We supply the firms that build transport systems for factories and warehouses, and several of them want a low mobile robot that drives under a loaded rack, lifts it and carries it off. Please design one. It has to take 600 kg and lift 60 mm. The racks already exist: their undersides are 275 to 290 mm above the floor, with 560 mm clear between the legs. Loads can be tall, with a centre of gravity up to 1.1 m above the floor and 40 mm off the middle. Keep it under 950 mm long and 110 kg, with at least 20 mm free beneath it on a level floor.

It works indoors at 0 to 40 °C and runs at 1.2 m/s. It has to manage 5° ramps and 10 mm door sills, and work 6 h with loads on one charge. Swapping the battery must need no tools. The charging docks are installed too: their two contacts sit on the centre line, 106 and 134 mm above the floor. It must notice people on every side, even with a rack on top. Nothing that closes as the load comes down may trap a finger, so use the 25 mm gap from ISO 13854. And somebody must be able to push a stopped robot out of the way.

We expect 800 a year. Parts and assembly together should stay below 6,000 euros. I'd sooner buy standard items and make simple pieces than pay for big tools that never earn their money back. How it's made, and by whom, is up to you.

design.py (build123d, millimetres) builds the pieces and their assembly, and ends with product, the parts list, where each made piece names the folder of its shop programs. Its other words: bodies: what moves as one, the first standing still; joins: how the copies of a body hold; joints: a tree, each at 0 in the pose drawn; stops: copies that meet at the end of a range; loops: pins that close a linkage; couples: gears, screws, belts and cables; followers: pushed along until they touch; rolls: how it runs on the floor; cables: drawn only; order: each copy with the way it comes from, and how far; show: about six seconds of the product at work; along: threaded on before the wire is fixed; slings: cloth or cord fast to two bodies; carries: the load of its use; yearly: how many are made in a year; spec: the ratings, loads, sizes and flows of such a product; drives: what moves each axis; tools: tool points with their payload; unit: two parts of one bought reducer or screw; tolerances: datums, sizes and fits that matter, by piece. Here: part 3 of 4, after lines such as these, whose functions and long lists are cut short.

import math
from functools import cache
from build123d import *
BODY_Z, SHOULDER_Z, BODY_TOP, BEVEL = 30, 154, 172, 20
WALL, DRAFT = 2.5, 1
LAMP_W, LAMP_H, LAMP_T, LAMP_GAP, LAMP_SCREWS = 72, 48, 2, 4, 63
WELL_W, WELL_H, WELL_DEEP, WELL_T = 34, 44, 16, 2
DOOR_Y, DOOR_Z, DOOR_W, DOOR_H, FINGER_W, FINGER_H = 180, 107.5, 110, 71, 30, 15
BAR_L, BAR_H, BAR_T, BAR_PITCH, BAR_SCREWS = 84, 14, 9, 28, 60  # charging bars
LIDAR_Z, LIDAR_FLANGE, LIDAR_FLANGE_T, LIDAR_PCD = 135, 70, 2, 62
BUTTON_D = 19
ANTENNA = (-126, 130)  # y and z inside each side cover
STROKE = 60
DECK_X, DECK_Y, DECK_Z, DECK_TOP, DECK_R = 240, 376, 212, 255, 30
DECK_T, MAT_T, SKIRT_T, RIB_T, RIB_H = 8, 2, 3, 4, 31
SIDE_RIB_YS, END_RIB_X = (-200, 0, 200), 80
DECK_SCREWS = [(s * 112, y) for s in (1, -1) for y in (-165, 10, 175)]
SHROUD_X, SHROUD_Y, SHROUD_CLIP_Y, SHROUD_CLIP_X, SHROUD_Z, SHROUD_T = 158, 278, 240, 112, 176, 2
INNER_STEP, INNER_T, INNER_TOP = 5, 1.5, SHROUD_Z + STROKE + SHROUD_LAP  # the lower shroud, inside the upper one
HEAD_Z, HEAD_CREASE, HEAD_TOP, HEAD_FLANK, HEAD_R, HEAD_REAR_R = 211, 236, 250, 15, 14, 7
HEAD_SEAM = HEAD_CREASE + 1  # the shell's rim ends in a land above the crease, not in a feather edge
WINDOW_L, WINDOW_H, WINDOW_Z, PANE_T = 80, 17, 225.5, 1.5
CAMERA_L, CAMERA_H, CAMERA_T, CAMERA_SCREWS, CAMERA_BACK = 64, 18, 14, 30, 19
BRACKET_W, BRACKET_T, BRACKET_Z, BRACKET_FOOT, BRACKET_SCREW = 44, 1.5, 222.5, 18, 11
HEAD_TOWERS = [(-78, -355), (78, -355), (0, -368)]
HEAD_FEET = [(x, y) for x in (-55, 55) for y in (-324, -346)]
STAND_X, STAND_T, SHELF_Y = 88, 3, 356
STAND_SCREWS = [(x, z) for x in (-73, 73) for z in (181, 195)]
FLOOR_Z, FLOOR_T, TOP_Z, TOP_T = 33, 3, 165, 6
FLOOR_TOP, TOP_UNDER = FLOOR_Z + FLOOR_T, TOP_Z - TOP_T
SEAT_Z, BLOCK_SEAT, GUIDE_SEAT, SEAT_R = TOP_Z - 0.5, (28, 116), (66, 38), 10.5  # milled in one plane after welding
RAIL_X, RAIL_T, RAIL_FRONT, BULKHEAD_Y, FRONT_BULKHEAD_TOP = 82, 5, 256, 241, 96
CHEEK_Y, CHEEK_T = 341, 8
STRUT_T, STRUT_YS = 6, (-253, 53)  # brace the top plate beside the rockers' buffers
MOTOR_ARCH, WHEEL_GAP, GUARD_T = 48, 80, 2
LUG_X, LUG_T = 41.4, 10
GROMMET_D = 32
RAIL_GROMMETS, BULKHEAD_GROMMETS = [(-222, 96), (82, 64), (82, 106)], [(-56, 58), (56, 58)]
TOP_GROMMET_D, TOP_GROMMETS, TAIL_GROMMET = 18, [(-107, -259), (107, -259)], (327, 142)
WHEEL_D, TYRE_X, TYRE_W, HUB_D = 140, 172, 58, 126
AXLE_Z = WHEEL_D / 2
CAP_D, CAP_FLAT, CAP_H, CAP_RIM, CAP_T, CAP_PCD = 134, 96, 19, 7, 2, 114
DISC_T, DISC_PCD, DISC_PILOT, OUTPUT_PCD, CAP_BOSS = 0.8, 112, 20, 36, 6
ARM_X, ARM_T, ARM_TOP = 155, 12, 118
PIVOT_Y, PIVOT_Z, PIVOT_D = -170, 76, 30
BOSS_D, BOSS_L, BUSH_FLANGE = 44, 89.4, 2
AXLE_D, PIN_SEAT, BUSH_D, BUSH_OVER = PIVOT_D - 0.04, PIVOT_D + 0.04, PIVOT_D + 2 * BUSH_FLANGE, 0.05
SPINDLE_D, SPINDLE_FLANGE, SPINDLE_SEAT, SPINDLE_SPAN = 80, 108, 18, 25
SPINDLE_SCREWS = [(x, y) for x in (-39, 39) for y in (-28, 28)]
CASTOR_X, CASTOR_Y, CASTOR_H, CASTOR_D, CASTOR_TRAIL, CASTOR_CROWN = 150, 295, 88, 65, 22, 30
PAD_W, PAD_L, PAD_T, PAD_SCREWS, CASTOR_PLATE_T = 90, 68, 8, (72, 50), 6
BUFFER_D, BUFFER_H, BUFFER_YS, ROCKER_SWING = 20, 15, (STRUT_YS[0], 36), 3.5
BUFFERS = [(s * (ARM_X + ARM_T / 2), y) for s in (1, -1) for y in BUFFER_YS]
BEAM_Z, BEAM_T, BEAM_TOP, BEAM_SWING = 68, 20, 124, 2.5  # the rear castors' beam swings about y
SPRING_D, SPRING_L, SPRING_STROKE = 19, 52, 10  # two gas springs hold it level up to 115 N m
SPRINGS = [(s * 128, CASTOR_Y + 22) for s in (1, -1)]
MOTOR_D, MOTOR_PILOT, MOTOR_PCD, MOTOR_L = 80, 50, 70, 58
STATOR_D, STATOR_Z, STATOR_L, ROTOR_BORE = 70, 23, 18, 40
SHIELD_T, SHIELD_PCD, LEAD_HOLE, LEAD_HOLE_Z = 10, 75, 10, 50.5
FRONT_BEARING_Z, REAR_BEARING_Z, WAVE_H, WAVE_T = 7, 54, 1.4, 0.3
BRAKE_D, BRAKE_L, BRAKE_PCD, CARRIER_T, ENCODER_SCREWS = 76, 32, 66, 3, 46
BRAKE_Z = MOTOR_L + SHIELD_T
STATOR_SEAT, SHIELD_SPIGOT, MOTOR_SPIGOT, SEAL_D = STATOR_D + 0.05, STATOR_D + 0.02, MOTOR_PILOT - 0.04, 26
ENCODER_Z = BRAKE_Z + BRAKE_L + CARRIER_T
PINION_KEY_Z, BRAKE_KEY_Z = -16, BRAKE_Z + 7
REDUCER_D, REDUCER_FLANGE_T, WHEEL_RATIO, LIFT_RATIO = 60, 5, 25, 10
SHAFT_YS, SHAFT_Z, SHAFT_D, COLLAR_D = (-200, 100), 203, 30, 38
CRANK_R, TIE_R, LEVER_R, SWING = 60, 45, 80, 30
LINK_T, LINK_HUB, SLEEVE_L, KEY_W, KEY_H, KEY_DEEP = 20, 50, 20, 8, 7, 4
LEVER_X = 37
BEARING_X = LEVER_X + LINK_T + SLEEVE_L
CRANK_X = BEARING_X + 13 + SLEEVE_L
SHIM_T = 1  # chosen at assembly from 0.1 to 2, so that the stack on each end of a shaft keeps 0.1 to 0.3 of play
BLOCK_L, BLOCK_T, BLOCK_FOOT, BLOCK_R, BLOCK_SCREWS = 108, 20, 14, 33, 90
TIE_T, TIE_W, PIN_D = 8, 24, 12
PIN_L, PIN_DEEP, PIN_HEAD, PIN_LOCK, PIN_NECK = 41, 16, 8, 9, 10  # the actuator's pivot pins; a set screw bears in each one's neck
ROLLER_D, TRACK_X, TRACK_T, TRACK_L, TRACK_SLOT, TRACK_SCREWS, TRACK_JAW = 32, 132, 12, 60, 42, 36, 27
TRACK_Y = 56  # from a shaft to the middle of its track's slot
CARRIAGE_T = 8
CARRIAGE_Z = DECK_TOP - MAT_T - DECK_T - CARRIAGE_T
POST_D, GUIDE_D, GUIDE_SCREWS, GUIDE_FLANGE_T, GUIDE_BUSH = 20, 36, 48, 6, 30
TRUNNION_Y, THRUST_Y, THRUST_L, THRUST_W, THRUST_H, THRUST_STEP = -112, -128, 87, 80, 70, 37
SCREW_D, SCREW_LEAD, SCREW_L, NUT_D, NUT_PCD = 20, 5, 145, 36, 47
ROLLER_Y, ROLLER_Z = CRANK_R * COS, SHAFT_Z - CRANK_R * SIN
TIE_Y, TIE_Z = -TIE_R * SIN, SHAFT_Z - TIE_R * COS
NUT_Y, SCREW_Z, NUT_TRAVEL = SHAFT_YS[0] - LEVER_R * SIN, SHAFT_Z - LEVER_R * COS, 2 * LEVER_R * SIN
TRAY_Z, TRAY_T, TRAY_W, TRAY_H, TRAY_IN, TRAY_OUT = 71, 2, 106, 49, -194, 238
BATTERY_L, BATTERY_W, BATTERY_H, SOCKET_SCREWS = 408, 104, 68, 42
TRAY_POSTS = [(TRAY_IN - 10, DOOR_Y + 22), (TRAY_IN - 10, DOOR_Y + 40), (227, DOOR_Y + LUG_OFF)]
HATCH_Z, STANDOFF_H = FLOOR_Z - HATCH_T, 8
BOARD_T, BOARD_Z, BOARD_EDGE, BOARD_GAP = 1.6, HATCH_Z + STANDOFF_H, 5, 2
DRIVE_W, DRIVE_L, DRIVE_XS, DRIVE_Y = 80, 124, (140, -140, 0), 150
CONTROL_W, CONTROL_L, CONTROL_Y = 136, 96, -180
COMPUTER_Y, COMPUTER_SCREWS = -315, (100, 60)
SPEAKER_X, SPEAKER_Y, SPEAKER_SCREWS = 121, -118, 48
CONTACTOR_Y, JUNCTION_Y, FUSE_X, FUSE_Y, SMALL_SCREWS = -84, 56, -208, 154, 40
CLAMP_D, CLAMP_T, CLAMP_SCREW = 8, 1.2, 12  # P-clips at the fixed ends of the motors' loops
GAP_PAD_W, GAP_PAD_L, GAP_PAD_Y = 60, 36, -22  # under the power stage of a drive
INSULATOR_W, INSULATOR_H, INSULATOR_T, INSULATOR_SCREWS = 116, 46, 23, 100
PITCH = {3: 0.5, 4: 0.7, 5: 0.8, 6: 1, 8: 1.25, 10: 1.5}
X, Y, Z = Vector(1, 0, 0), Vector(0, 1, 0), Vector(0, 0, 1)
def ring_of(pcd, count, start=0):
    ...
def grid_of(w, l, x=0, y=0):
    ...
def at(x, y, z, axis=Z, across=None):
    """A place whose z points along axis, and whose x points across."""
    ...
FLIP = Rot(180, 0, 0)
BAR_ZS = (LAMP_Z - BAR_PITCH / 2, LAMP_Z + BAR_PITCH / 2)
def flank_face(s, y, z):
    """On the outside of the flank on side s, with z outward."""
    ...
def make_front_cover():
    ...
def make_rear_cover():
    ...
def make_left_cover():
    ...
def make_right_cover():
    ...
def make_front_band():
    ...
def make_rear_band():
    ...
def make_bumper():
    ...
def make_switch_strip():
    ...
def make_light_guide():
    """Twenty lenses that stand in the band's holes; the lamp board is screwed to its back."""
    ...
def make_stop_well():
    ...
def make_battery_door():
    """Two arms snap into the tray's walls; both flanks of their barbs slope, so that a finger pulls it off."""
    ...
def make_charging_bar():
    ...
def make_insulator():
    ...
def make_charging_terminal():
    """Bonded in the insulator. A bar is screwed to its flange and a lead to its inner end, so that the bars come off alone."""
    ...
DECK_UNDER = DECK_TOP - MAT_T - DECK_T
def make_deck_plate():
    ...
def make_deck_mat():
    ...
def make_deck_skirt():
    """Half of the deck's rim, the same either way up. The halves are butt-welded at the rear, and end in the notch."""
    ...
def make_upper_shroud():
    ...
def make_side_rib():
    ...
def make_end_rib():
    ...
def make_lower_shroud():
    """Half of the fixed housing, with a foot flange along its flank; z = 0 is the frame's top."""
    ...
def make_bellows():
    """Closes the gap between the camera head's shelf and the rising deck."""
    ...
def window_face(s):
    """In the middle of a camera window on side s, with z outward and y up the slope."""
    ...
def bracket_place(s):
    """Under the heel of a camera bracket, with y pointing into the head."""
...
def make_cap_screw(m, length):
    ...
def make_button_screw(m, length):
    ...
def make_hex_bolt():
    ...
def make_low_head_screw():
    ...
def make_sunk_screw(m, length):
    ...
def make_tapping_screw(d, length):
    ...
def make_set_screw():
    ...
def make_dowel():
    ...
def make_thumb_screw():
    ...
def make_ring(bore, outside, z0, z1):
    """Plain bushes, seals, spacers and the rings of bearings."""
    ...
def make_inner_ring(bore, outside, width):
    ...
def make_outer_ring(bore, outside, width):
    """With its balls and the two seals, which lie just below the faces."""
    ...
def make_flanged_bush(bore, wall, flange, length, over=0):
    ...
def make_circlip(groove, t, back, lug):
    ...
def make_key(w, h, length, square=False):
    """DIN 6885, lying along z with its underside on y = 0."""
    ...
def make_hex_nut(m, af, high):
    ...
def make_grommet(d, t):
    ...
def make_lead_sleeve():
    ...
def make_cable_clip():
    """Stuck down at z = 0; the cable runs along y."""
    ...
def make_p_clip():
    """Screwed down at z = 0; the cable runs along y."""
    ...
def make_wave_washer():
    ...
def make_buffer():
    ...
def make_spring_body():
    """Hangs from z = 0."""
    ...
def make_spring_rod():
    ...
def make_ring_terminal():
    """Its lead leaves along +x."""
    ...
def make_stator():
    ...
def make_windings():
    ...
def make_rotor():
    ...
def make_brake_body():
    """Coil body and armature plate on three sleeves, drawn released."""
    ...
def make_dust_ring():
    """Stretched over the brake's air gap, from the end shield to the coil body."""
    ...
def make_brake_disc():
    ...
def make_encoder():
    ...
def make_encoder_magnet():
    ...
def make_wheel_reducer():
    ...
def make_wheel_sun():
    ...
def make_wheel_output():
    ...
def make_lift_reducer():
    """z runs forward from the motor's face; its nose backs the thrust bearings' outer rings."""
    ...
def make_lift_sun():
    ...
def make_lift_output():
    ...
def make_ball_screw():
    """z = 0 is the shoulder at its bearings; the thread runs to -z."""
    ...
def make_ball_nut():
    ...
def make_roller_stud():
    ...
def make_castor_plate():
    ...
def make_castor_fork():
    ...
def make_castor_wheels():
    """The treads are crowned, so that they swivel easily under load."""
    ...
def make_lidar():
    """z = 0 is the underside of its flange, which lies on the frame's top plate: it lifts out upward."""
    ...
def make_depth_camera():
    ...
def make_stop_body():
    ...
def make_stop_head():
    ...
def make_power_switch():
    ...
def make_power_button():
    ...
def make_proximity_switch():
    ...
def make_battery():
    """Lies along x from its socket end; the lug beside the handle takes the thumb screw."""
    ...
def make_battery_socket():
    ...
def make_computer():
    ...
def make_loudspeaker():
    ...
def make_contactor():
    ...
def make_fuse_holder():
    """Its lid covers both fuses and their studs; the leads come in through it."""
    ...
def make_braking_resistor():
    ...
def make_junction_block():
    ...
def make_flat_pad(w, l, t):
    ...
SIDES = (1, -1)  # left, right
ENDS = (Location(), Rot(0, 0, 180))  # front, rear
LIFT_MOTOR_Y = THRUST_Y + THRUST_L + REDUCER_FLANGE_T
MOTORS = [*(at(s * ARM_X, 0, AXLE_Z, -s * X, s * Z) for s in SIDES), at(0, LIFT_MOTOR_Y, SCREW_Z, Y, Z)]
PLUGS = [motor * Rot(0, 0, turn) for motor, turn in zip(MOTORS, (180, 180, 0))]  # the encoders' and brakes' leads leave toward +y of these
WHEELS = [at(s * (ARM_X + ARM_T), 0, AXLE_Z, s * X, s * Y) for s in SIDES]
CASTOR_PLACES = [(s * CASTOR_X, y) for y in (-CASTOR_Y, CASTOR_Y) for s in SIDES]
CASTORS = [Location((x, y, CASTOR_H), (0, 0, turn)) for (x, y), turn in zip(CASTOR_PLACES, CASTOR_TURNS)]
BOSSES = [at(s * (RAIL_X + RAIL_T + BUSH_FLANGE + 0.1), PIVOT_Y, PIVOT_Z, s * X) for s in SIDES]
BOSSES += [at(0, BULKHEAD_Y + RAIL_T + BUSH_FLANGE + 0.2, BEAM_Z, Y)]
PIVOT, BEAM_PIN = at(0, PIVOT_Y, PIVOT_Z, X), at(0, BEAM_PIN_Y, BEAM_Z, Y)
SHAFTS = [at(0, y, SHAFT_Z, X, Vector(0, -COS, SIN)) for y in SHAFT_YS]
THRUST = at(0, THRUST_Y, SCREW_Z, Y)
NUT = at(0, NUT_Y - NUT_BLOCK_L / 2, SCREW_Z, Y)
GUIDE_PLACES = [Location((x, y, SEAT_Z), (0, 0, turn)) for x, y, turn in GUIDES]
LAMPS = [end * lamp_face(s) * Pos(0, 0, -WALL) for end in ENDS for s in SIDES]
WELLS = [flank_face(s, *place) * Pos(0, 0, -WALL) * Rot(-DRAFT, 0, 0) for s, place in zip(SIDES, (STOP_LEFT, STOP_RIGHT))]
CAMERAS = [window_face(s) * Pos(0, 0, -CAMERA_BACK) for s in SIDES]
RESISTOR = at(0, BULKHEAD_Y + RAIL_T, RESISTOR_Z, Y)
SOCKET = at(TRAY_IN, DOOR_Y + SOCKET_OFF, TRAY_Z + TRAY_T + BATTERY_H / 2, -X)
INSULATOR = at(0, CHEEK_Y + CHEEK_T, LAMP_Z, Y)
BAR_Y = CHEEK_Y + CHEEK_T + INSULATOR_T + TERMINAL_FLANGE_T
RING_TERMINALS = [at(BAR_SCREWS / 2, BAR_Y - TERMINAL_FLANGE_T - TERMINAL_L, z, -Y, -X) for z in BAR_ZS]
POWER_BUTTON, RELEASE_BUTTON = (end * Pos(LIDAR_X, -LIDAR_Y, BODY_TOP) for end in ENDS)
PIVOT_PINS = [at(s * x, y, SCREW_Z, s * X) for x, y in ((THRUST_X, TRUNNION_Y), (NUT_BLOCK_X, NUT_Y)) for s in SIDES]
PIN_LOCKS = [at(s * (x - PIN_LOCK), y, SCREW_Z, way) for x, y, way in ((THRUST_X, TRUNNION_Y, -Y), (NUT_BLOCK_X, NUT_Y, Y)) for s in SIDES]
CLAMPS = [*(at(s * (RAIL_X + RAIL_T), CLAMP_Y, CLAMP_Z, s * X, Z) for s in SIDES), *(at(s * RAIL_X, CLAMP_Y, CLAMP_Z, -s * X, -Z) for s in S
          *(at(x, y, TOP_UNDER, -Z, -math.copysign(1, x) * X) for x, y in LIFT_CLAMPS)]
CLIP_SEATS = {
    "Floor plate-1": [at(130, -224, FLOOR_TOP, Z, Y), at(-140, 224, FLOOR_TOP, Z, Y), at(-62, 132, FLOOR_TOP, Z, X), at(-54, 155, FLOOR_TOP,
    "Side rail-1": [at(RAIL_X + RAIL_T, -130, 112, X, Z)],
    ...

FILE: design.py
CLIPS = [place for places in CLIP_SEATS.values() for place in places]
SENSORS = [at(RAIL_X - 11, y, SCREW_Z, X) for y in (NUT_Y, NUT_Y + NUT_TRAVEL)]


def upright(y):
    """For a plate drawn in x and z, with its rear face at y."""
    return at(0, y, 0, -Y)


def lengthwise(s, x, t):
    """For a plate drawn in y and z, between x and x + t on side s."""
    return at(x if s > 0 else -x - t, 0, 0, X)


def either_end(z, t=0):
    """Along a shaft, for a piece of thickness t that lies outside z at each end."""
    return [Pos(0, 0, z), Pos(0, 0, -z - t)]


def on(places, piece, *shift):
    return [place * Pos(*shift or (0, 0, 0)) * piece for place in places]


def spread(places, points, z, piece, turn=Location()):
    return [place * Pos(x, y, z) * turn * piece for place in places for x, y in points]


def plan_of(points, z, piece, turn=Location()):
    return spread([Location()], points, z, piece, turn)


if __name__ == "__main__":
    bearing_6002, bearing_6001, bearing_6816, bearing_6006, bearing_7202 = (15, 32, 9), (12, 28, 8), (80, 100, 10), (30, 55, 13), (15, 35, 11)
    wheel_seats = [wheel * Pos(0, 0, z) for wheel in WHEELS for z in (SPINDLE_SEAT, CLIP_Z - 10)]
    shaft_seats = [shaft * seat for shaft in SHAFTS for seat in either_end(BEARING_X, 13)]
    thrust_seats = [THRUST * Pos(0, 0, z) for z in (5, 16)]
    cranks = [shaft * seat for shaft in SHAFTS for seat in either_end(CRANK_X, LINK_T)]
    levers = [SHAFTS[0] * seat for seat in either_end(LEVER_X, LINK_T)]
    rollers = [at(s * (CRANK_X + LINK_T), y + ROLLER_Y, ROLLER_Z, s * X) for y in SHAFT_YS for s in SIDES]
    tie_pins = [at(s * (CRANK_X + LINK_T), y + TIE_Y, TIE_Z, -s * X) for y in SHAFT_YS for s in SIDES]
    lift_reducer = at(0, LIFT_MOTOR_Y, SCREW_Z, -Y, -X)
    clip_30 = make_circlip(28.6, 1.5, 3.5, 5)
    assembly = Compound(children=[
        Pos(0, 0, FLOOR_Z) * make_floor_plate(),  # Floor plate-1
        *on([lengthwise(s, RAIL_X, RAIL_T) for s in SIDES], make_side_rail()),  # Side rail
        upright(-BULKHEAD_Y) * make_front_bulkhead(),  # Front bulkhead-1
        upright(BULKHEAD_Y + RAIL_T) * make_rear_bulkhead(),  # Rear bulkhead-1
        upright(CHEEK_Y + CHEEK_T) * make_rear_cheek(),  # Rear cheek-1
        Pos(0, 0, FLOOR_TOP - RAIL_T) * make_bumper_stay(),  # Bumper stay-1
        *on(ENDS, make_bumper_bar()),  # Bumper bar
        *on([turn * upright(s * y + STRUT_T / 2) for s, turn in zip(SIDES, ENDS) for y in STRUT_YS], make_buffer_strut()),  # Buffer strut
        *on([upright(WHEEL_GAP + GUARD_T), ENDS[1] * upright(-WHEEL_GAP)], make_splash_guard()),  # Splash guard
        *on([lengthwise(s, LUG_X, LUG_T) for s in SIDES], make_trunnion_lug()),  # Trunnion lug
        Pos(0, 0, TOP_UNDER) * make_top_plate(),  # Top plate-1
        *on([end * upright(SHROUD_Y - INNER_STEP - INNER_T) for end in ENDS[::-1]], make_shroud_post()),  # Shroud post
        *on([*(lengthwise(s, RAIL_X, RAIL_T) * Pos(*p) for s in SIDES for p in RAIL_GROMMETS), *(upright(y) * Pos(*p) for y in (-BULKHEAD_Y, BULKHEAD_Y + RAIL_T) for p in BULKHEAD_GROMMETS)], make_grommet(GROMMET_D, RAIL_T)),  # Grommet
        *plan_of(TOP_GROMMETS, TOP_UNDER, make_grommet(TOP_GROMMET_D, TOP_T)),  # Small grommet
        lengthwise(-1, RAIL_X, RAIL_T) * Pos(*TAIL_GROMMET) * make_grommet(TOP_GROMMET_D, RAIL_T),  # Tail grommet-1
        *plan_of(BUFFERS, TOP_UNDER, make_buffer()),  # Rubber buffer
        *on(CLIPS, make_cable_clip()),  # Cable clip
        *on(CLAMPS, make_p_clip()),  # Cable clamp
        *on(CLAMPS, make_button_screw(4, 8), CLAMP_SCREW, 0, 2 * CLAMP_T),  # Clamp screw

        PIVOT * make_rocker_axle(),  # Rocker axle-1
        BEAM_PIN * make_beam_pin(),  # Beam pin-1
        *on([pin * seat for pin, end in ((PIVOT, ROCKER_END), (BEAM_PIN, BEAM_PIN_END)) for seat in either_end(end + 0.05, 1.5)], clip_30),  # Pivot circlip
        upright(CASTOR_Y + BEAM_T / 2) * make_rear_beam(),  # Rear beam-1
        at(0, CHEEK_Y - SHIM_T - 0.2, BEAM_Z, Y) * make_ring(PIVOT_D + 0.1, 42, 0, SHIM_T),  # Beam shim-1
        *plan_of(SPRINGS, TOP_UNDER, make_spring_body()),  # Gas spring body
        *plan_of(SPRINGS, TOP_UNDER, make_spring_rod()),  # Gas spring rod
        *plan_of(SPRINGS, TOP_Z, make_button_screw(6, 12)),  # Gas spring screw
        *on([lengthwise(s, ARM_X, ARM_T) for s in SIDES], make_rocker_arm()),  # Rocker arm
        *on(BOSSES, make_pivot_boss()),  # Pivot boss
        *on([boss * end for boss in BOSSES for end in (FLIP, Pos(0, 0, BOSS_L))], make_flanged_bush(PIVOT_D, BUSH_FLANGE, 42, 26, BUSH_OVER)),  # Pivot bush
        *plan_of(CASTOR_PLACES, CASTOR_H, make_castor_pad()),  # Castor pad
        *on(CASTORS, make_castor_plate()),  # Castor plate
        *on(CASTORS, make_castor_fork()),  # Castor fork
        *on([castor * at(0, CASTOR_TRAIL, CASTOR_D / 2 - CASTOR_H, X) for castor in CASTORS], make_castor_wheels()),  # Castor wheels
        *spread(CASTORS, grid_of(*PAD_SCREWS), -CASTOR_PLATE_T, make_cap_screw(8, 16), FLIP),  # Castor screw

        *on(MOTORS, make_motor_housing()),  # Motor housing
        *on(MOTORS, make_stator(), 0, 0, STATOR_Z),  # Motor stator
        *on(MOTORS, make_windings(), 0, 0, STATOR_Z),  # Motor windings
        *on(MOTORS, make_rotor(), 0, 0, STATOR_Z),  # Motor rotor
        *on(MOTORS, make_motor_shaft()),  # Motor shaft
        *on(MOTORS, make_ring(15, SEAL_D, -4, 3)),  # Shaft seal
        *on([motor * at(0, -MOTOR_D / 2, LEAD_HOLE_Z, -Y) for motor in MOTORS], make_lead_sleeve()),  # Lead sleeve
        *on(MOTORS, make_inner_ring(*bearing_6002), 0, 0, FRONT_BEARING_Z),  # Front bearing inner ring
        *on(MOTORS, make_outer_ring(*bearing_6002), 0, 0, FRONT_BEARING_Z),  # Front bearing outer ring
        *on(MOTORS, make_inner_ring(*bearing_6001), 0, 0, REAR_BEARING_Z),  # Rear bearing inner ring
        *on(MOTORS, make_outer_ring(*bearing_6001), 0, 0, REAR_BEARING_Z),  # Rear bearing outer ring
        *on(MOTORS, make_wave_washer(), 0, 0, REAR_BEARING_Z + 8),  # Wave washer
        *on(MOTORS, make_end_shield()),  # End shield
        *spread(MOTORS, ring_of(SHIELD_PCD, 6), BRAKE_Z, make_cap_screw(3, 16)),  # Shield screw
        *on(MOTORS, make_key(5, 5, 12), 0, 4, PINION_KEY_Z),  # Pinion key
        *on(MOTORS, make_key(3, 3, 10), 0, 3.2, BRAKE_KEY_Z),  # Brake key
        *on(MOTORS, make_brake_body(), 0, 0, BRAKE_Z),  # Brake body
        *on(MOTORS, make_brake_disc(), 0, 0, BRAKE_Z),  # Brake disc
        *on(MOTORS, make_dust_ring(), 0, 0, BRAKE_Z),  # Brake dust ring
        *on(MOTORS, make_encoder_carrier(), 0, 0, BRAKE_Z + BRAKE_L),  # Encoder carrier
        *spread(MOTORS, ring_of(BRAKE_PCD, 3, 90), ENCODER_Z, make_cap_screw(4, 40)),  # Brake screw
        *on(MOTORS, make_encoder_magnet(), 0, 0, ENCODER_Z),  # Encoder magnet
        *on(PLUGS, make_encoder(), 0, 0, ENCODER_Z),  # Encoder
        *spread(MOTORS, ring_of(ENCODER_SCREWS, 2), ENCODER_Z + 3, make_cap_screw(3, 6)),  # Encoder screw

        *on(WHEELS, make_wheel_reducer()),  # Wheel reducer
        *on([motor * Pos(0, 0, -ARM_T) * Rot(0, 180, 0) for motor in MOTORS[:2]], make_wheel_sun()),  # Wheel reducer sun
        *on(WHEELS, make_wheel_output()),  # Wheel reducer carrier
        *spread(WHEELS, ring_of(MOTOR_PCD, 4, 45), REDUCER_FLANGE_T, make_cap_screw(5, 25)),  # Reducer screw
        *on(WHEELS, make_spindle()),  # Spindle
        *spread(WHEELS, SPINDLE_SCREWS, -ARM_T, make_cap_screw(6, 25), FLIP),  # Spindle screw
        *on(wheel_seats, make_inner_ring(*bearing_6816)),  # Wheel bearing inner ring
        *on(wheel_seats, make_outer_ring(*bearing_6816)),  # Wheel bearing outer ring
        *on(WHEELS, make_bearing_spacer(), 0, 0, SPINDLE_SEAT + 10),  # Bearing spacer
        *on(WHEELS, make_circlip(76.5, 2.5, 7.4, 8.6), 0, 0, CLIP_Z + 0.1),  # Wheel circlip
        *on(WHEELS, make_wheel_hub()),  # Wheel hub
        *on(WHEELS, make_tyre()),  # Tyre
        *on(WHEELS, make_drive_disc(), 0, 0, DISC_Z),  # Drive disc
        *spread(WHEELS, ring_of(DISC_PCD, 6, 30), DISC_Z + DISC_T, make_button_screw(5, 10)),  # Disc screw
        *spread(WHEELS, ring_of(OUTPUT_PCD, 6), DISC_Z + DISC_T, make_cap_screw(5, 10)),  # Output screw
        *on(WHEELS, make_wheel_cap(), 0, 0, DISC_Z + DISC_T),  # Wheel cap
        *spread(WHEELS, ring_of(CAP_PCD, 6), DISC_Z + DISC_T + CAP_BOSS, make_cap_screw(3, 12)),  # Cap screw

        THRUST * make_thrust_housing(),  # Thrust housing-1
        *on(thrust_seats, make_inner_ring(*bearing_7202)),  # Thrust bearing inner ring
        *on(thrust_seats, make_outer_ring(*bearing_7202)),  # Thrust bearing outer ring
        thrust_seats[0] * make_ball_screw(),  # Ball screw-1
        thrust_seats[0] * Pos(0, 0, 22) * make_hex_nut(15, 22, 8),  # Bearing lock nut-1
        thrust_seats[0] * Pos(0, 3.5, 42.5) * make_key(4, 4, 16),  # Screw key-1
        lift_reducer * make_lift_reducer(),  # Lift reducer-1
        lift_reducer * Rot(0, 0, 90) * make_lift_sun(),  # Lift reducer sun-1
        lift_reducer * make_lift_output(),  # Lift reducer carrier-1
        *spread([THRUST], ring_of(MOTOR_PCD, 4, 45), THRUST_STEP - 2, make_cap_screw(5, 65), FLIP),  # Actuator screw
        NUT * make_ball_nut(),  # Ball nut-1
        NUT * make_nut_block(),  # Nut block-1
        *spread([NUT], ring_of(NUT_PCD, 4, 45), -10, make_cap_screw(6, 20), FLIP),  # Nut screw
        *on([at(s * LUG_X, TRUNNION_Y, SCREW_Z, -s * X) for s in SIDES], make_flanged_bush(PIN_D, 1, 20, 9)),  # Trunnion bush
        *on(PIVOT_PINS, make_pivot_pin(), 0, 0, -PIN_DEEP),  # Pivot pin
        *on(PIN_LOCKS, make_set_screw(), 0, 0, PIN_NECK / 2 + 8),  # Pin set screw

        SHAFTS[0] * make_front_shaft(),  # Front shaft-1
        SHAFTS[1] * make_rear_shaft(),  # Rear shaft-1
        *on([seat * Rot(0, 0, 90) for seat in levers], make_lever()),  # Lever
        *on([seat * Rot(0, 0, 90) for seat in cranks], make_crank()),  # Crank
        *on([seat * Rot(0, 0, turn) for seat in levers + cranks for turn in (0, 180)], make_key(KEY_W, KEY_H, LINK_T, True), 0, SHAFT_D / 2 - KEY_DEEP, LINK_T / 2),  # Shaft key
        *on([*(SHAFTS[0] * seat for seat in either_end(BEARING_X - SLEEVE_L, SLEEVE_L)), *(shaft * seat for shaft in SHAFTS for seat in either_end(CRANK_X - SLEEVE_L, SLEEVE_L))], make_spacer_sleeve()),  # Spacer sleeve
        *on(shaft_seats, make_inner_ring(*bearing_6006)),  # Shaft bearing inner ring
        *on(shaft_seats, make_outer_ring(*bearing_6006)),  # Shaft bearing outer ring
        *on([shaft * seat for shaft in SHAFTS for seat in either_end(CRANK_X + LINK_T, SHIM_T)], make_ring(SHAFT_D + 0.1, 42, 0, SHIM_T)),  # Shaft shim
        *on([shaft * seat for shaft in SHAFTS for seat in either_end(CRANK_X + LINK_T + SHIM_T + 0.25, 1.5)], clip_30),  # Shaft circlip
        *on([at(s * (BLOCK_X - BLOCK_T / 2), y, SHAFT_Z, s * X, s * Y) for y in SHAFT_YS for s in SIDES], make_bearing_block()),  # Bearing block
        *plan_of(BLOCKS, TOP_UNDER, make_dowel()),  # Block dowel
        *plan_of(BLOCK_HOLES, SEAT_Z + BLOCK_FOOT, make_cap_screw(6, 20)),  # Block screw
        *on([at(s * LEVER_X, NUT_Y, SCREW_Z, -s * X) for s in SIDES], make_flanged_bush(PIN_D, 1, 20, 17)),  # Lever bush
        *on([lengthwise(s, CRANK_X - 1 - TIE_T, TIE_T) * Pos(sum(SHAFT_YS) / 2 + TIE_Y, TIE_Z) for s in SIDES], make_tie_rod()),  # Tie rod
        *on([pin * Pos(0, 0, LINK_T + 1) * FLIP for pin in tie_pins], make_flanged_bush(PIN_D, 1, 20, 9)),  # Tie bush
        *on(tie_pins, make_tie_pin()),  # Tie pin
        *on(tie_pins, make_circlip(11.5, 1, 1.8, 3.3), 0, 0, TIE_GRIP + 0.05),  # Tie circlip
        *on(rollers, make_roller_stud()),  # Roller stud
        *on(rollers, make_ring(16.1, ROLLER_D, 1.1, 13.9)),  # Roller
        *on([lengthwise(s, TRACK_X, TRACK_T) * Pos(y + TRACK_Y, ROLLER_Z) for y in SHAFT_YS for s in SIDES], make_track()),  # Track
        *on(GUIDE_PLACES, make_guide_housing()),  # Guide housing
        *on(GUIDE_PLACES, make_ring(POST_D, POST_D + 3, GUIDE_H - 26, GUIDE_H - 1)),  # Guide bush
        *on(GUIDE_PLACES, make_guide_post(), 0, 0, GUIDE_H),  # Guide post
        *plan_of(GUIDE_HOLES, SEAT_Z + GUIDE_FLANGE_T, make_cap_screw(6, 12)),  # Guide screw
        Pos(0, 0, CARRIAGE_Z) * make_lift_frame(),  # Lift frame-1
        *plan_of(TRACK_HOLES, DECK_UNDER, make_sunk_screw(6, 16)),  # Track screw
        *on(GUIDE_PLACES, make_sunk_screw(8, 20), 0, 0, GUIDE_H + CARRIAGE_T),  # Post screw
        *on(SENSORS, make_proximity_switch()),  # End switch
        *on([sensor * Pos(0, 0, z) for sensor in SENSORS for z in (7, 11 + RAIL_T)], make_hex_nut(18, 24, 4)),  # Switch nut

        Pos(0, 0, DECK_UNDER) * make_deck_plate(),  # Deck plate-1
        *on([Pos(0, 0, DECK_Z), Location((0, 0, DECK_TOP - MAT_T), (0, 180, 0))], make_deck_skirt()),  # Deck skirt
        *on([Pos(0, 0, SHROUD_Z), Location((0, 0, DECK_UNDER), (0, 180, 0))], make_upper_shroud()),  # Upper shroud
        *on([at(s * SHROUD_X, y + s * RIB_T / 2, DECK_UNDER, -s * Y, s * X) for s in SIDES for y in SIDE_RIB_YS], make_side_rib()),  # Side rib
        *on([at(s * END_RIB_X - RIB_T / 2, SHROUD_Y, DECK_UNDER, X) for s in SIDES], make_end_rib()),  # End rib
        Pos(0, 0, DECK_TOP - MAT_T) * make_deck_mat(),  # Deck mat-1
        *plan_of(DECK_SCREWS, DECK_TOP - MAT_T, make_sunk_screw(8, 16)),  # Deck screw
        *on(ENDS, make_lower_shroud(), 0, 0, TOP_Z),  # Lower shroud
        *plan_of(FOOT_SCREWS, TOP_Z + INNER_T, make_button_screw(4, 8)),  # Shroud foot screw
        *spread([upright(INNER_STEP - SHROUD_Y - STAND_T)], STAND_SCREWS, 0, make_button_screw(5, 10)),  # Shroud screw
        *spread([ENDS[1] * upright(INNER_STEP - SHROUD_Y)], STAND_SCREWS, 0, make_low_head_screw()),  # Rear shroud screw
        make_bellows(),  # Bellows-1

        make_head_stand(),  # Head stand-1
        make_head_shell(),  # Head shell-1
        make_head_lid(),  # Head lid-1
        *on([window_face(s) for s in SIDES], make_camera_window(), 0, 0, -WALL - PANE_T),  # Camera window
        *on(CAMERAS, make_depth_camera()),  # Depth camera
        *on([bracket_place(s) for s in SIDES], make_camera_bracket()),  # Camera bracket
        *spread(CAMERAS, ring_of(CAMERA_SCREWS, 2), -BRACKET_T, make_button_screw(3, 6), FLIP),  # Camera screw
        *spread([bracket_place(s) for s in SIDES], BRACKET_HOLES, BRACKET_T, make_tapping_screw(2.9, 9.5)),  # Bracket screw
        *plan_of(HEAD_TOWERS, HEAD_SEAM - 2, make_tapping_screw(2.9, 9.5), FLIP),  # Lid screw
        *plan_of(HEAD_FEET, HEAD_Z - STAND_T, make_tapping_screw(2.9, 13), FLIP),  # Head screw
        *plan_of(LIDARS, TOP_Z, make_lidar()),  # Lidar
        *plan_of(LIDAR_SCREWS, TOP_Z + LIDAR_FLANGE_T, make_button_screw(3, 8)),  # Lidar screw

        make_front_cover(),  # Front cover-1
        ENDS[1] * make_rear_cover(),  # Rear cover-1
        make_left_cover(),  # Left cover-1
        make_right_cover(),  # Right cover-1
        *plan_of(COVER_SCREWS, TOP_Z + WALL, make_button_screw(4, 8)),  # Cover screw
        *plan_of(COVER_BOLTS, BODY_Z, make_ring(6.4, 12, 0, 1.6), FLIP),  # Cover washer
        *plan_of(COVER_BOLTS, BODY_Z - 1.6, make_hex_bolt(), FLIP),  # Cover bolt
        make_front_band(),  # Front band-1
        ENDS[1] * make_rear_band(),  # Rear band-1
        *on(LAMPS, make_light_guide()),  # Light guide
        *on(LAMPS, make_lamp_board(), 0, 0, -LAMP_T - LAMP_GAP - BOARD_T),  # Lamp board
        *spread(LAMPS, ring_of(LAMP_SCREWS, 2), -LAMP_T - LAMP_GAP - BOARD_T, make_tapping_screw(2.2, 6.5), FLIP),  # Lamp screw
        *on(ENDS, make_switch_strip()),  # Bumper switch strip
        *on(ENDS, make_bumper()),  # Bumper
        *on(WELLS, make_stop_well()),  # Stop button well
        *on(WELLS, make_stop_body(), 0, 0, -WELL_DEEP),  # Emergency stop body
        *on(WELLS, make_stop_head(), 0, 0, -WELL_DEEP),  # Emergency stop button
        *on(WELLS, make_hex_nut(16, 19, 4), 0, 0, -WELL_DEEP - WELL_T - 4),  # Emergency stop nut
        POWER_BUTTON * make_power_switch(),  # Power switch body-1
        POWER_BUTTON * make_power_button(),  # Power button-1
        RELEASE_BUTTON * make_power_switch(),  # Release switch body-1
        RELEASE_BUTTON * make_power_button(),  # Release button-1
        *on([POWER_BUTTON, RELEASE_BUTTON], make_hex_nut(BUTTON_D, 22, 3), 0, 0, -WALL - 3),  # Button nut
        *on([flank_face(s, *ANTENNA) * Pos(0, 0, -WALL) * Rot(180 - DRAFT, 0, 0) for s in SIDES], make_flat_pad(48, 14, 1)),  # Antenna
        INSULATOR * make_insulator(),  # Charging insulator-1
        *spread([INSULATOR], ring_of(INSULATOR_SCREWS, 2), INSULATOR_T - 6, make_cap_screw(5, 25)),  # Insulator screw
        *spread([INSULATOR], grid_of(BAR_SCREWS, BAR_PITCH), INSULATOR_T, make_charging_terminal()),  # Charging terminal
        *on(RING_TERMINALS, make_ring_terminal()),  # Ring terminal
        *on(RING_TERMINALS, make_button_screw(4, 8), 0, 0, 1),  # Terminal screw
        *on([at(0, BAR_Y, z, Y) for z in BAR_ZS], make_charging_bar()),  # Charging bar
        *spread([at(0, BAR_Y, z, Y) for z in BAR_ZS], ring_of(BAR_SCREWS, 2), BAR_T, make_sunk_screw(4, 16)),  # Bar screw

        *plan_of(TRAY_POSTS, FLOOR_TOP, make_hex_nut(5, 8, TRAY_Z - FLOOR_TOP)),  # Tray post
        *plan_of(TRAY_POSTS, FLOOR_Z, make_button_screw(5, 10), FLIP),  # Post foot screw
        Pos(0, DOOR_Y, TRAY_Z) * make_battery_tray(),  # Battery tray-1
        *plan_of(TRAY_POSTS[:2], TRAY_Z + TRAY_T, make_button_screw(5, 10)),  # Tray screw

        SOCKET * make_battery_socket(),  # Battery socket-1
        *spread([SOCKET], ring_of(SOCKET_SCREWS, 2), -TRAY_T, make_button_screw(3, 6), FLIP),  # Socket screw
        Pos(TRAY_IN + TRAY_T, DOOR_Y, TRAY_Z + TRAY_T) * make_battery(),  # Battery-1
        Pos(*TRAY_POSTS[2], TRAY_Z + TRAY_T + 2) * make_thumb_screw(),  # Battery thumb screw-1
        at(TRAY_OUT, DOOR_Y, DOOR_Z, X) * make_battery_door(),  # Battery door-1
        *plan_of([(x, DRIVE_Y) for x in DRIVE_XS], FLOOR_Z, make_drive_hatch(), FLIP),  # Drive hatch
        Pos(0, CONTROL_Y, FLOOR_Z) * FLIP * make_controller_hatch(),  # Controller hatch-1
        *plan_of(HATCH_SCREWS, HATCH_Z, make_sunk_screw(3, 6), FLIP),  # Hatch screw
        *plan_of(STANDOFFS, HATCH_Z, make_ring(3, 4.2, 0, STANDOFF_H)),  # Standoff
        *plan_of([(x, DRIVE_Y + GAP_PAD_Y) for x in DRIVE_XS], FLOOR_Z, make_flat_pad(GAP_PAD_W, GAP_PAD_L, BOARD_Z - FLOOR_Z)),  # Thermal pad
        *plan_of([(x, DRIVE_Y) for x in DRIVE_XS], BOARD_Z, make_drive_board()),  # Servo drive board
        Pos(0, CONTROL_Y, BOARD_Z) * make_controller_board(),  # Controller board-1
        *plan_of(STANDOFFS, BOARD_Z + BOARD_T, make_button_screw(3, 6)),  # Board screw
        Pos(0, COMPUTER_Y, FLOOR_TOP) * make_computer(),  # Computer-1
        *plan_of([(s * SPEAKER_X, SPEAKER_Y) for s in SIDES], FLOOR_TOP, make_loudspeaker()),  # Loudspeaker
        Pos(0, CONTACTOR_Y, FLOOR_TOP) * make_contactor(),  # Contactor-1
        Location((FUSE_X, FUSE_Y, FLOOR_TOP), (0, 0, -90)) * make_fuse_holder(),  # Fuse holder-1
        Pos(0, JUNCTION_Y, FLOOR_TOP) * make_junction_block(),  # Distribution block-1
        *plan_of(FLOOR_SCREWS, FLOOR_Z, make_button_screw(4, 8), FLIP),  # Floor screw
        RESISTOR * make_braking_resistor(),  # Braking resistor-1
        *spread([RESISTOR], ring_of(SMALL_SCREWS, 2), -RAIL_T, make_button_screw(4, 10), FLIP),  # Resistor screw
    ])


# ======== Product

def made(folder, material, finish, **more):
    return {"folder": folder, "material": material, "finish": finish, **more}


def bought(name, material=None, finish=None, grams=None, *threads, **more):
    given = {"bought": name, "material": material, "finish": finish, "grams": grams, "threads": list(threads), **more}
    return {key: value for key, value in given.items() if value}


def thread(d, z0, z1, male=False, pitch=None, x=0, y=0):
    return {"male": male, "d": d, "pitch": pitch or PITCH[d], "from": [x, y, z0], "to": [x, y, z1]}


def tapped(points, d, z0, z1):
    return [thread(d, z0, z1, x=x, y=y) for x, y in points]


def rings(name, sold, *grams):
    return {f"{name} {ring} ring": bought(sold, *(("bearing steel", "ground steel", g) if g else ())) for ring, g in zip(("inner", "outer"), grams or (0, 0))}


def n(name, *numbers):
    return [f"{name}-{k}" for k in numbers or (1,)]


def lot(name, size, k=1):
    """The k-th lot of that many copies."""
    return n(name, *range(size * (k - 1) + 1, size * k + 1))


def nth(k, *names):
    return [f"{name}-{k}" for name in names]


def put(copies, way=None, travel=40):
    return {"put": copies, "from": list(way), "travel": travel} if way else {"put": copies}


def group(name, *steps):
    return {"group": name, "steps": list(steps)}


def joined(how, first, others):
    return [[first, other, how] for other in others]


def paired(how, a, b, count):
    return [[f"{a}-{k}", f"{b}-{k}", how] for k in range(1, count + 1)]


def hinge(name, on_body, moves, place, axis, swing=None, **more):
    return {"name": name, "type": "hinge", "on": on_body, "moves": moves, "at": list(place), "axis": list(axis), **({"range": list(swing)} if swing else {}), **more}


S235, S355, ALU, SHEET_ALU, PLASTIC = "mild steel S235", "structural steel S355", "aluminium 6061-T6", "aluminium 5052-H32", "PC-ABS V0"
GREY, GREY_PAINT, DARK, FRAME_PAINT, GLOSS = "#5c5e61 plastic", "#5c5e61 paint", "#2c2d30 paint", "#232426 paint", "#08080a plastic"
MOTOR = "frameless torque motor 70 x 18, bore 40, 1.25 N m, wound for 24 V and 4300 rpm"
BRAKE = "spring-applied brake 1.2 N m, 24 V 11 W, bore 10, 76 x 32, with dust ring"
WHEEL_REDUCER = "planetary reducer 60 mm, two stages, 25:1, 70 N m, flange output, sealed"
LIFT_REDUCER = "planetary reducer 60 mm, 10:1, 20 N m, keyed hollow output, sealed"
BALL_SCREW = "ball screw and nut 20 x 5, thread 145 long, 15.2 kN, with wipers"
GAS_SPRING = "miniature nitrogen gas spring 19 x 63, stroke 10, 900 N, M6 in its base"
CASTOR = "twin-wheel swivel castor, 65 mm crowned polyurethane wheels, 88 high, 250 kg"
STOP = "emergency stop, low build, 16 mm bush, fluted red mushroom 30, twist release, two NC contacts 24 V 2 A"
PUSH_BUTTON = "panel push button switch 19 mm, momentary, lit 12 V"
RELEASE = "panel push button switch 19 mm, momentary, yellow head, one NO and one NC contact 24 V 3 A"
FOLLOWER = "cam follower 32 x 14, needle rollers, stud M12 x 1.5 x 19 with thread lock"
BUSH = ("mild steel strip with sintered bronze and PTFE lining", "tin-plated steel")

PIECES = {
    "Floor plate": made("floor_plate", S235, FRAME_PAINT),
    "Side rail": made("side_rail", S355, FRAME_PAINT),
    "Front bulkhead": made("front_bulkhead", S235, FRAME_PAINT),
    "Rear bulkhead": made("rear_bulkhead", S235, FRAME_PAINT),
    "Rear cheek": made("rear_cheek", S355, FRAME_PAINT),
    "Bumper stay": made("bumper_stay", S235, FRAME_PAINT),
    "Bumper bar": made("bumper_bar", S355, FRAME_PAINT),
    "Buffer strut": made("buffer_strut", S355, FRAME_PAINT),
    "Splash guard": made("splash_guard", S235, FRAME_PAINT),
    "Trunnion lug": made("trunnion_lug", S235, FRAME_PAINT),
    "Top plate": made("top_plate", S355, FRAME_PAINT),
    "Shroud post": made("shroud_post", S235, FRAME_PAINT),
    "Rocker axle": made("rocker_axle", "alloy steel 42CrMo4", "blackened steel"),
    "Rocker arm": made("rocker_arm", S235, FRAME_PAINT),
    "Rear beam": made("rear_beam", S355, FRAME_PAINT),
    "Beam pin": made("beam_pin", "alloy steel 42CrMo4", "blackened steel"),
    "Pivot boss": made("pivot_boss", S235, FRAME_PAINT),
    "Castor pad": made("castor_pad", S235, FRAME_PAINT),
    "Motor housing": made("motor_housing", ALU, "black anodised aluminium"),
    "Motor shaft": made("motor_shaft", "steel C45", "bright steel"),
    "End shield": made("end_shield", "steel C45", "blackened steel"),
    "Encoder carrier": made("encoder_carrier", S235, "zinc steel"),
    "Spindle": made("spindle", "steel C45", "blackened steel"),
    "Bearing spacer": made("bearing_spacer", ALU, "aluminium"),
    "Wheel hub": made("wheel_hub", ALU, "black anodised aluminium"),
    "Tyre": made("tyre", "TPU", "#1b1b1d rubber"),
    "Drive disc": made("drive_disc", "stainless spring steel 301", "stainless steel"),
    "Wheel cap": made("wheel_cap", PLASTIC, "#77797c plastic"),
    "Thrust housing": made("thrust_housing", ALU, "aluminium"),
    "Nut block": made("nut_block", "steel C45", "blackened steel"),
    "Front shaft": made("front_shaft", "alloy steel 42CrMo4", "blackened steel"),
    "Rear shaft": made("rear_shaft", "alloy steel 42CrMo4", "blackened steel"),
    "Pivot pin": made("pivot_pin", "alloy steel 42CrMo4", "blackened steel"),
    "Lever": made("lever", "alloy steel 42CrMo4", "zinc steel"),
    "Crank": made("crank", "alloy steel 42CrMo4", "zinc steel"),
    "Spacer sleeve": made("spacer_sleeve", S235, "zinc steel"),
    "Bearing block": made("bearing_block", ALU, "aluminium"),
    "Tie rod": made("tie_rod", S355, "zinc steel"),
    "Tie pin": made("tie_pin", "alloy steel 42CrMo4", "blackened steel"),
    "Track": made("track", "wear steel 450 HB", "blackened steel"),
    "Guide housing": made("guide_housing", ALU, "aluminium"),
    "Guide post": made("guide_post", "steel C45", "bright steel"),
    "Lift frame": made("lift_frame", S355, FRAME_PAINT),
    "Deck plate": made("deck_plate", SHEET_ALU, GREY_PAINT),
    "Deck skirt": made("deck_skirt", SHEET_ALU, GREY_PAINT),
    "Upper shroud": made("upper_shroud", SHEET_ALU, "#4a4c4f paint"),
    "Side rib": made("side_rib", SHEET_ALU, GREY_PAINT),
    "End rib": made("end_rib", SHEET_ALU, GREY_PAINT),
    "Deck mat": made("deck_mat", "rubber NBR", "#4b4d50 rubber"),
    "Lower shroud": made("lower_shroud", "steel DC01", "#4a4c4f paint"),
    "Bellows": made("bellows", "rubber EPDM", "black rubber"),
    "Head stand": made("head_stand", S235, DARK),
    "Head shell": made("head_shell", PLASTIC, GREY),
    "Head lid": made("head_lid", PLASTIC, GREY),
    "Camera window": made("camera_window", "acrylic", GLOSS),
    "Camera bracket": made("camera_bracket", SHEET_ALU, "aluminium"),
    "Front cover": made("front_cover", PLASTIC, GREY),
    "Rear cover": made("rear_cover", PLASTIC, GREY),
    "Left cover": made("left_cover", PLASTIC, GREY),
    "Right cover": made("right_cover", PLASTIC, GREY),
    "Front band": made("front_band", "PC", GLOSS),
    "Rear band": made("rear_band", "PC", GLOSS),
    "Light guide": made("light_guide", "PC", "#6fd8ff plastic"),
    "Bumper": made("bumper", "rubber EPDM", "#55575a rubber"),
    "Stop button well": made("stop_well", PLASTIC, "#2c2d30 plastic"),
    "Charging insulator": made("insulator", "phenolic laminate", "black plastic"),
    "Charging bar": made("charging_bar", "brass C360", "nickel"),
    "Charging terminal": made("charging_terminal", "brass C360", "nickel"),
    "Battery tray": made("battery_tray", "galvanised steel DX51D", "zinc steel"),
    "Battery door": made("battery_door", PLASTIC, GREY),
    "Drive hatch": made("drive_hatch", SHEET_ALU, "aluminium"),
    "Controller hatch": made("controller_hatch", SHEET_ALU, "aluminium"),
    "Servo drive board": made("drive_board", "FR4", "green"),
    "Controller board": made("controller_board", "FR4", "green"),
    "Lamp board": made("lamp_board", "FR4", "black"),

    "Motor stator": bought(MOTOR, "laminated silicon steel", "steel", 161),
    "Motor windings": bought(MOTOR, "copper, potted", "copper", 113),
    "Motor rotor": bought(MOTOR, "steel ring with neodymium magnets", "nickel", 113),
    "Brake body": bought(BRAKE, S235, "zinc steel", 597),
    "Brake disc": bought(BRAKE, "steel hub, aluminium disc with linings", "black", 53),
    "Brake dust ring": bought(BRAKE, "rubber NBR", "black rubber", 6),
    "Wave washer": bought("wave spring washer for bearing 6001, 27.6 x 23 x 0.3, 40 N", "spring steel", "blackened steel", 0.4, flexible=True),
    "Encoder": bought("absolute magnetic kit encoder 38 mm, 4096 counts, A, B and the angle as PWM, 5 V", "PA6", "black plastic", 18),
    "Encoder magnet": bought("magnet hub for a kit encoder, bore 6", "neodymium in brass", "nickel", 6),
    "Shaft seal": bought("shaft seal 15 x 26 x 7, NBR", "rubber NBR", "black rubber", 4),
    "Wheel reducer": bought(WHEEL_REDUCER, "steel", "blackened steel", 540),
    "Wheel reducer sun": bought(WHEEL_REDUCER, "steel", "bright steel", 80),
    "Wheel reducer carrier": bought(WHEEL_REDUCER, "steel", "bright steel", 380, *tapped(ring_of(OUTPUT_PCD, 6), 5, DISC_Z, DISC_Z - 11)),
    "Lift reducer": bought(LIFT_REDUCER, "steel", "blackened steel", 640),
    "Lift reducer sun": bought(LIFT_REDUCER, "steel", "bright steel", 55),
    "Lift reducer carrier": bought(LIFT_REDUCER, "steel", "bright steel", 110),
    "Ball screw": bought(BALL_SCREW, "bearing steel", "bright steel", 400, thread(SCREW_D, 0, -SCREW_L, True, SCREW_LEAD), thread(15, 32, 21, True, 1)),
    "Ball nut": bought(BALL_SCREW, "bearing steel", "grey steel", 338, thread(SCREW_D, -10, 40, pitch=SCREW_LEAD)),
    "Bearing lock nut": bought("bearing lock nut M15 x 1, self-locking", "steel", "blackened steel", 15, thread(15, 0, 8, pitch=1)),
    **rings("Front bearing", "BEARING 6002"),
    **rings("Rear bearing", "BEARING 6001"),
    **rings("Wheel bearing", "thin section bearing 80 x 100 x 10, radial, sealed, C3 clearance, 15 kN", 62, 89),
    **rings("Shaft bearing", "ball bearing 6006-2RS C3, 30 x 55 x 13", 38, 78),
    **rings("Thrust bearing", "angular contact ball bearing 7202 B, 15 x 35 x 11", 15, 30),
    "Roller stud": bought(FOLLOWER, "bearing steel", "bright steel", 45, thread(PIN_D, -1, -19, True, 1.5)),
    "Roller": bought(FOLLOWER, "bearing steel", "bright steel", 58),
    "Castor plate": bought(CASTOR, "steel", "blackened steel", 400),
    "Castor fork": bought(CASTOR, "steel", "blackened steel", 300),
    "Castor wheels": bought(CASTOR, "polyurethane on steel", "#1b1b1d rubber", 420),
    "Pivot bush": bought("flanged composite bush 30 x 34 x 26, flange 42", *BUSH, 47),
    "Trunnion bush": bought("flanged composite bush 12 x 14 x 9, flange 20", *BUSH, 4),
    "Tie bush": bought("flanged composite bush 12 x 14 x 9, flange 20", *BUSH, 4),
    "Lever bush": bought("flanged composite bush 12 x 14 x 17, flange 20", *BUSH, 6),
    "Guide bush": bought("wrapped bush 20 x 23 x 25", *BUSH, 19),
    "Pivot circlip": bought("shaft circlip DIN 471 30 x 1.5", "spring steel", "blackened steel", 3, flexible=True),
    "Shaft circlip": bought("shaft circlip DIN 471 30 x 1.5", "spring steel", "blackened steel", 3, flexible=True),
    "Shaft shim": bought("shim ring 30 x 42 x 1, steel, DIN 988", "steel", "bright steel", 5),
    "Beam shim": bought("shim ring 30 x 42 x 1, steel, DIN 988", "steel", "bright steel", 5),
    "Gas spring body": bought(GAS_SPRING, "steel", "blackened steel", 75, thread(6, 0, -8)),
    "Gas spring rod": bought(GAS_SPRING, "steel", "bright steel", 10),
    "Wheel circlip": bought("shaft circlip DIN 471 80 x 2.5", "spring steel", "blackened steel", 27, flexible=True),
    "Tie circlip": bought("shaft circlip DIN 471 12 x 1", "spring steel", "blackened steel", 0.5, flexible=True),
    "Pinion key": bought("parallel key DIN6885 A 5 x 5 x 12", "steel C45", "bright steel", 2),
    "Brake key": bought("parallel key DIN6885 A 3 x 3 x 10", "steel C45", "bright steel", 0.7),
    "Screw key": bought("parallel key DIN6885 A 4 x 4 x 16", "steel C45", "bright steel", 2),
    "Shaft key": bought("parallel key DIN6885 B 8 x 7 x 20", "steel C45", "bright steel", 9),
    "Rubber buffer": bought("polyurethane buffer 20 x 15, 90 Shore A, one short stud M6 x 5.5", "polyurethane rubber", "black rubber", 10, thread(6, 0, TOP_T - 0.5, True)),
    "Grommet": bought("rubber grommet 28 x 32 for 5 mm plate", "rubber EPDM", "black rubber", 3),
    "Small grommet": bought("rubber grommet 14 x 18 for 6 mm plate", "rubber EPDM", "black rubber", 1),
    "Tail grommet": bought("rubber grommet 14 x 18 for 5 mm plate", "rubber EPDM", "black rubber", 1),
    "Ring terminal": bought("crimp ring terminal M4, yellow, 4-6 mm2", "copper, tinned", "tin", 1.7),
    "Rear shroud screw": bought("ultra-low head socket screw M5 x 8, head 9 x 1.5", "steel", "blackened steel", 2, thread(5, 0, -8, True)),
    "Lead sleeve": bought("cable sleeve 8 x 10 x 5 with collar", "rubber EPDM", "black rubber", 0.3),
    "Cable clip": bought("self-adhesive cable clip for 3 to 8 mm", "PA6", "black plastic", 0.45),
    "Cable clamp": bought("nylon P-clip 8 mm, 10 wide, M4, black", "PA6", "black plastic", 0.75, flexible=True),
    "Lidar": bought("2D lidar, 270 degrees, 25 m, 12 V 2 W, Ethernet, two volt-free outputs of its protective field, three inputs that choose among eight fields", "aluminium and PC", GLOSS, 190),
    "Depth camera": bought("stereo depth camera 64 x 18 x 14, USB, 5 V 2 W", "aluminium", "black plastic", 32, *tapped(ring_of(CAMERA_SCREWS, 2), 3, 0, 6)),
    "Emergency stop body": bought(STOP, "PA6", "black plastic", 12, thread(16, -0.5, -10, True, 1)),
    "Emergency stop button": bought(STOP, "PA6", "#e0202a plastic", 7),
    "Emergency stop nut": bought("panel nut M16 x 1", "PA6", "grey plastic", 1, thread(16, 0, 4, pitch=1)),
    "Power switch body": bought(PUSH_BUTTON, "stainless steel 304", "stainless steel", 19, thread(BUTTON_D, -0.5, -18, True, 1)),
    "Power button": bought(PUSH_BUTTON, "stainless steel 304", "stainless steel", 3),
    "Release switch body": bought(RELEASE, "stainless steel 304", "stainless steel", 19, thread(BUTTON_D, -0.5, -18, True, 1)),
    "Release button": bought(RELEASE, "PA6", "#f2c400 plastic", 0.8),
    "Button nut": bought("panel nut M19 x 1", "brass", "nickel", 3, thread(BUTTON_D, 0, 3, pitch=1)),
    "End switch": bought("inductive proximity switch M18 x 32, senses 5 mm, 10 to 30 V", "brass", "nickel", 38, thread(18, 0, 32, True, 1)),
    "Switch nut": bought("panel nut M18 x 1", "brass", "nickel", 7, thread(18, 0, 4, pitch=1)),
    "Bumper switch strip": bought("safety edge strip 14 x 4, self-adhesive, two opening contact chains, 24 V", "TPE", "yellow rubber", 35),
    "Antenna": bought("self-adhesive Wi-Fi antenna 48 x 14", "FR4", "black plastic", 2),
    "Battery": bought("lithium iron phosphate battery pack 25.6 V 30 Ah, eight pouch cells, with protection board and thermistor, charging poles dead off the dock", "aluminium case", "#1f2022 paint", 5800),
    "Battery socket": bought("blind-mate power socket, 2 poles 80 A, 2 charging poles 20 A and 4 signals", "PA6-GF30 V0", "black plastic", 35, *tapped(ring_of(SOCKET_SCREWS, 2), 3, 0, 4)),
    "Battery thumb screw": bought("knurled thumb screw M5 x 12", "steel", "zinc steel", 14, thread(5, 0, -12, True)),
    "Tray post": bought("hexagon standoff M5 x 35, tapped through", "steel", "zinc steel", 10, thread(5, 0, TRAY_Z - FLOOR_TOP)),
    "Computer": bought("fanless navigation computer 12 V 15 W, with inertial sensor, Wi-Fi and audio amplifier", "aluminium", "black anodised aluminium", 520, *tapped(grid_of(*COMPUTER_SCREWS), 4, 0, 7)),
    "Loudspeaker": bought("boxed loudspeaker 60 x 60, 4 ohm 10 W", "ABS", "black plastic", 110, *tapped(grid_of(SPEAKER_SCREWS, SPEAKER_SCREWS), 4, 0, 7)),
    "Contactor": bought("DC contactor 100 A, coil 24 V 3 W, with mirror contact", "PA6-GF30 V0", "black plastic", 150, *tapped(ring_of(SMALL_SCREWS, 2), 4, 0, 7)),
    "Fuse holder": bought("fuse holder with lid, MIDI fuse 60 A 32 V and a tap with a blade fuse 7.5 A", "PA6-GF30 V0", "black plastic", 40, *tapped(ring_of(SMALL_SCREWS, 2), 4, 0, 7)),
    "Distribution block": bought("distribution block, 2 poles 100 A, screw terminals", "PA6-GF30 V0", "grey plastic", 90, *tapped(ring_of(SMALL_SCREWS, 2), 4, 0, 7)),
    "Braking resistor": bought("braking resistor 1.5 ohm 100 W, 3 kJ, in a finned case", "aluminium", "aluminium", 120, *tapped(ring_of(SMALL_SCREWS, 2), 4, 0, 7)),
    "Thermal pad": bought("thermal pad 60 x 36 x 5, dispensed and cured in place, 3 W/mK", "silicone", "light blue rubber", 30),
    "Standoff": bought("STANDOFF M3x8"),
    # Screws that go into metal take medium thread lock, or a dry nylon patch where they clamp plastic.
    **{name: bought(sold) for sold, names in {
        "ISO4762 M3x6": ("Encoder screw",), "ISO4762 M3x12": ("Cap screw",), "ISO4762 M3x16": ("Shield screw",), "ISO4762 M4x40": ("Brake screw",),
        "ISO4762 M5x10": ("Output screw",), "ISO4762 M5x25": ("Reducer screw", "Insulator screw"), "ISO4762 M5x65": ("Actuator screw",),
        "ISO4762 M6x12": ("Guide screw",), "ISO4762 M6x20": ("Nut screw", "Block screw"), "ISO4762 M6x25": ("Spindle screw",), "ISO4762 M8x16": ("Castor screw",),
        "ISO7380 M3x6": ("Camera screw", "Board screw", "Socket screw"), "ISO7380 M3x8": ("Lidar screw",), "ISO7380 M4x8": ("Shroud foot screw", "Cover screw", "Floor screw", "Clamp screw", "Terminal screw"), "ISO7380 M4x10": ("Resistor screw",),
        "ISO7380 M5x10": ("Shroud screw", "Post foot screw", "Tray screw", "Disc screw"), "ISO7380 M6x12": ("Gas spring screw",),
        "ISO4017 M6x12": ("Cover bolt",), "ISO7089 M6": ("Cover washer",), "ISO4026 M5x8": ("Pin set screw",), "ISO2338 8x12": ("Block dowel",),
        "ISO10642 M3x6": ("Hatch screw",), "ISO10642 M4x16": ("Bar screw",), "ISO10642 M6x16": ("Track screw",), "ISO10642 M8x16": ("Deck screw",), "ISO10642 M8x20": ("Post screw",),
        "TAPPING 2.2x6.5": ("Lamp screw",), "TAPPING 2.9x9.5": ("Bracket screw", "Lid screw"), "TAPPING 2.9x13": ("Head screw",)}.items() for name in names},
}


def stator_side(k):
    return [*nth(k, "Motor housing", "Motor stator", "Motor windings", "Shaft seal", "Lead sleeve", "Front bearing outer ring", "Rear bearing outer ring", "Wave washer", "End shield", "Brake body", "Brake dust ring", "Encoder carrier", "Encoder"),
            *lot("Shield screw", 6, k), *lot("Brake screw", 3, k), *lot("Encoder screw", 2, k)]


def rotor_side(k):
    return nth(k, "Motor shaft", "Motor rotor", "Front bearing inner ring", "Rear bearing inner ring", "Pinion key", "Brake key", "Brake disc", "Encoder magnet")


def castor_seat(k):
    return [*nth(k, "Castor pad", "Castor plate"), *lot("Castor screw", 4, k)]


def shaft_side(k):
    return [copy for name in ("Crank", "Shaft bearing inner ring", "Shaft shim", "Shaft circlip", "Tie pin", "Tie circlip", "Roller stud") for copy in lot(name, 2, k)] + lot("Shaft key", 4, k + 1) + lot("Spacer sleeve", 2, k + 1)


SIDE_NAMES, CORNER_NAMES = ("left", "right"), ("front left", "front right", "rear left", "rear right")
BODIES = {
    "chassis": ["Floor plate-1"],
    "deck": [*nth(1, "Lift frame", "Deck plate", "Deck mat"), *lot("Track", 4), *lot("Guide post", 4), *lot("Track screw", 8), *lot("Post screw", 4), *lot("Deck screw", 6),
             *lot("Deck skirt", 2), *lot("Upper shroud", 2), *lot("Side rib", 6), *lot("End rib", 2)],
    "rear beam": ["Rear beam-1", "Pivot boss-3", *lot("Pivot bush", 2, 3), *castor_seat(3), *castor_seat(4)],
    "front shaft": ["Front shaft-1", *shaft_side(1), *lot("Lever", 2), *lot("Lever bush", 2), *lot("Shaft key", 4), *lot("Spacer sleeve", 2)],
    "rear shaft": ["Rear shaft-1", *shaft_side(2)],
    "tie rods": [*lot("Tie rod", 2), *lot("Tie bush", 4)],
    "actuator": [*nth(1, "Thrust housing", "Lift reducer"), *stator_side(3), *lot("Thrust bearing outer ring", 2), *lot("Actuator screw", 4), *lot("Pivot pin", 2), *lot("Pin set screw", 2)],
    "lift rotor": ["Lift reducer sun-1", *rotor_side(3)],
    "lift screw": [*nth(1, "Ball screw", "Bearing lock nut", "Screw key", "Lift reducer carrier"), *lot("Thrust bearing inner ring", 2)],
    "lift nut": [*nth(1, "Ball nut", "Nut block"), *lot("Nut screw", 4), *lot("Pivot pin", 2, 2), *lot("Pin set screw", 2, 2)],
}
JOINTS = [
    {"name": "lift", "type": "slide", "on": "chassis", "moves": "deck", "at": [0, 0, DECK_TOP], "axis": [0, 0, 1], "range": [0, STROKE]},
    hinge("rear beam", "chassis", "rear beam", (0, CASTOR_Y, BEAM_Z), Y, (-BEAM_SWING, BEAM_SWING), holds_by="load"),  # the floor sets it
    hinge("front shaft", "chassis", "front shaft", (0, SHAFT_YS[0], SHAFT_Z), X, (0, 2 * SWING)),
    hinge("rear shaft", "chassis", "rear shaft", (0, SHAFT_YS[1], SHAFT_Z), X, (0, 2 * SWING)),
    hinge("tie rods", "front shaft", "tie rods", (0, SHAFT_YS[0] + TIE_Y, TIE_Z), X, (-2 * SWING, 0)),
    hinge("actuator", "chassis", "actuator", (0, TRUNNION_Y, SCREW_Z), X, (0, 8)),
    {"name": "lift nut", "type": "slide", "on": "actuator", "moves": "lift nut", "at": [0, NUT_Y, SCREW_Z], "axis": [0, 1, 0], "range": [0, NUT_TRAVEL]},
    hinge("lift screw", "actuator", "lift screw", (0, THRUST_Y, SCREW_Z), Y),
    hinge("lift rotor", "actuator", "lift rotor", (0, LIFT_MOTOR_Y, SCREW_Z), Y),
]
for k, (s, side) in enumerate(zip(SIDES, SIDE_NAMES), 1):
    BODIES[f"{side} rocker"] = [*nth(k, "Rocker arm", "Pivot boss", "Wheel reducer", "Spindle", "Bearing spacer", "Wheel circlip"), *stator_side(k), *castor_seat(k), *lot("Pivot bush", 2, k),
                                *lot("Reducer screw", 4, k), *lot("Spindle screw", 4, k), *lot("Wheel bearing inner ring", 2, k)]
    BODIES[f"{side} wheel"] = [*nth(k, "Wheel hub", "Tyre", "Drive disc", "Wheel cap", "Wheel reducer carrier"), *lot("Wheel bearing outer ring", 2, k), *lot("Disc screw", 6, k), *lot("Output screw", 6, k), *lot("Cap screw", 6, k)]
    BODIES[f"{side} rotor"] = [f"Wheel reducer sun-{k}", *rotor_side(k)]
    BODIES[f"{side} spring"] = n("Gas spring rod", k)
    JOINTS += [{"name": f"{side} spring", "type": "slide", "on": "chassis", "moves": f"{side} spring", "at": [*SPRINGS[k - 1], PAD_TOP], "axis": [0, 0, 1], "range": [0, SPRING_STROKE]},
               hinge(f"{side} rocker", "chassis", f"{side} rocker", (s * ARM_X, PIVOT_Y, PIVOT_Z), X, (-ROCKER_SWING, ROCKER_SWING), holds_by="load"),  # the floor sets it
               hinge(f"{side} wheel", f"{side} rocker", f"{side} wheel", (s * (TYRE_X + TYRE_W / 2), 0, AXLE_Z), X),
               hinge(f"{side} rotor", f"{side} rocker", f"{side} rotor", (s * ARM_X, 0, AXLE_Z), X)]
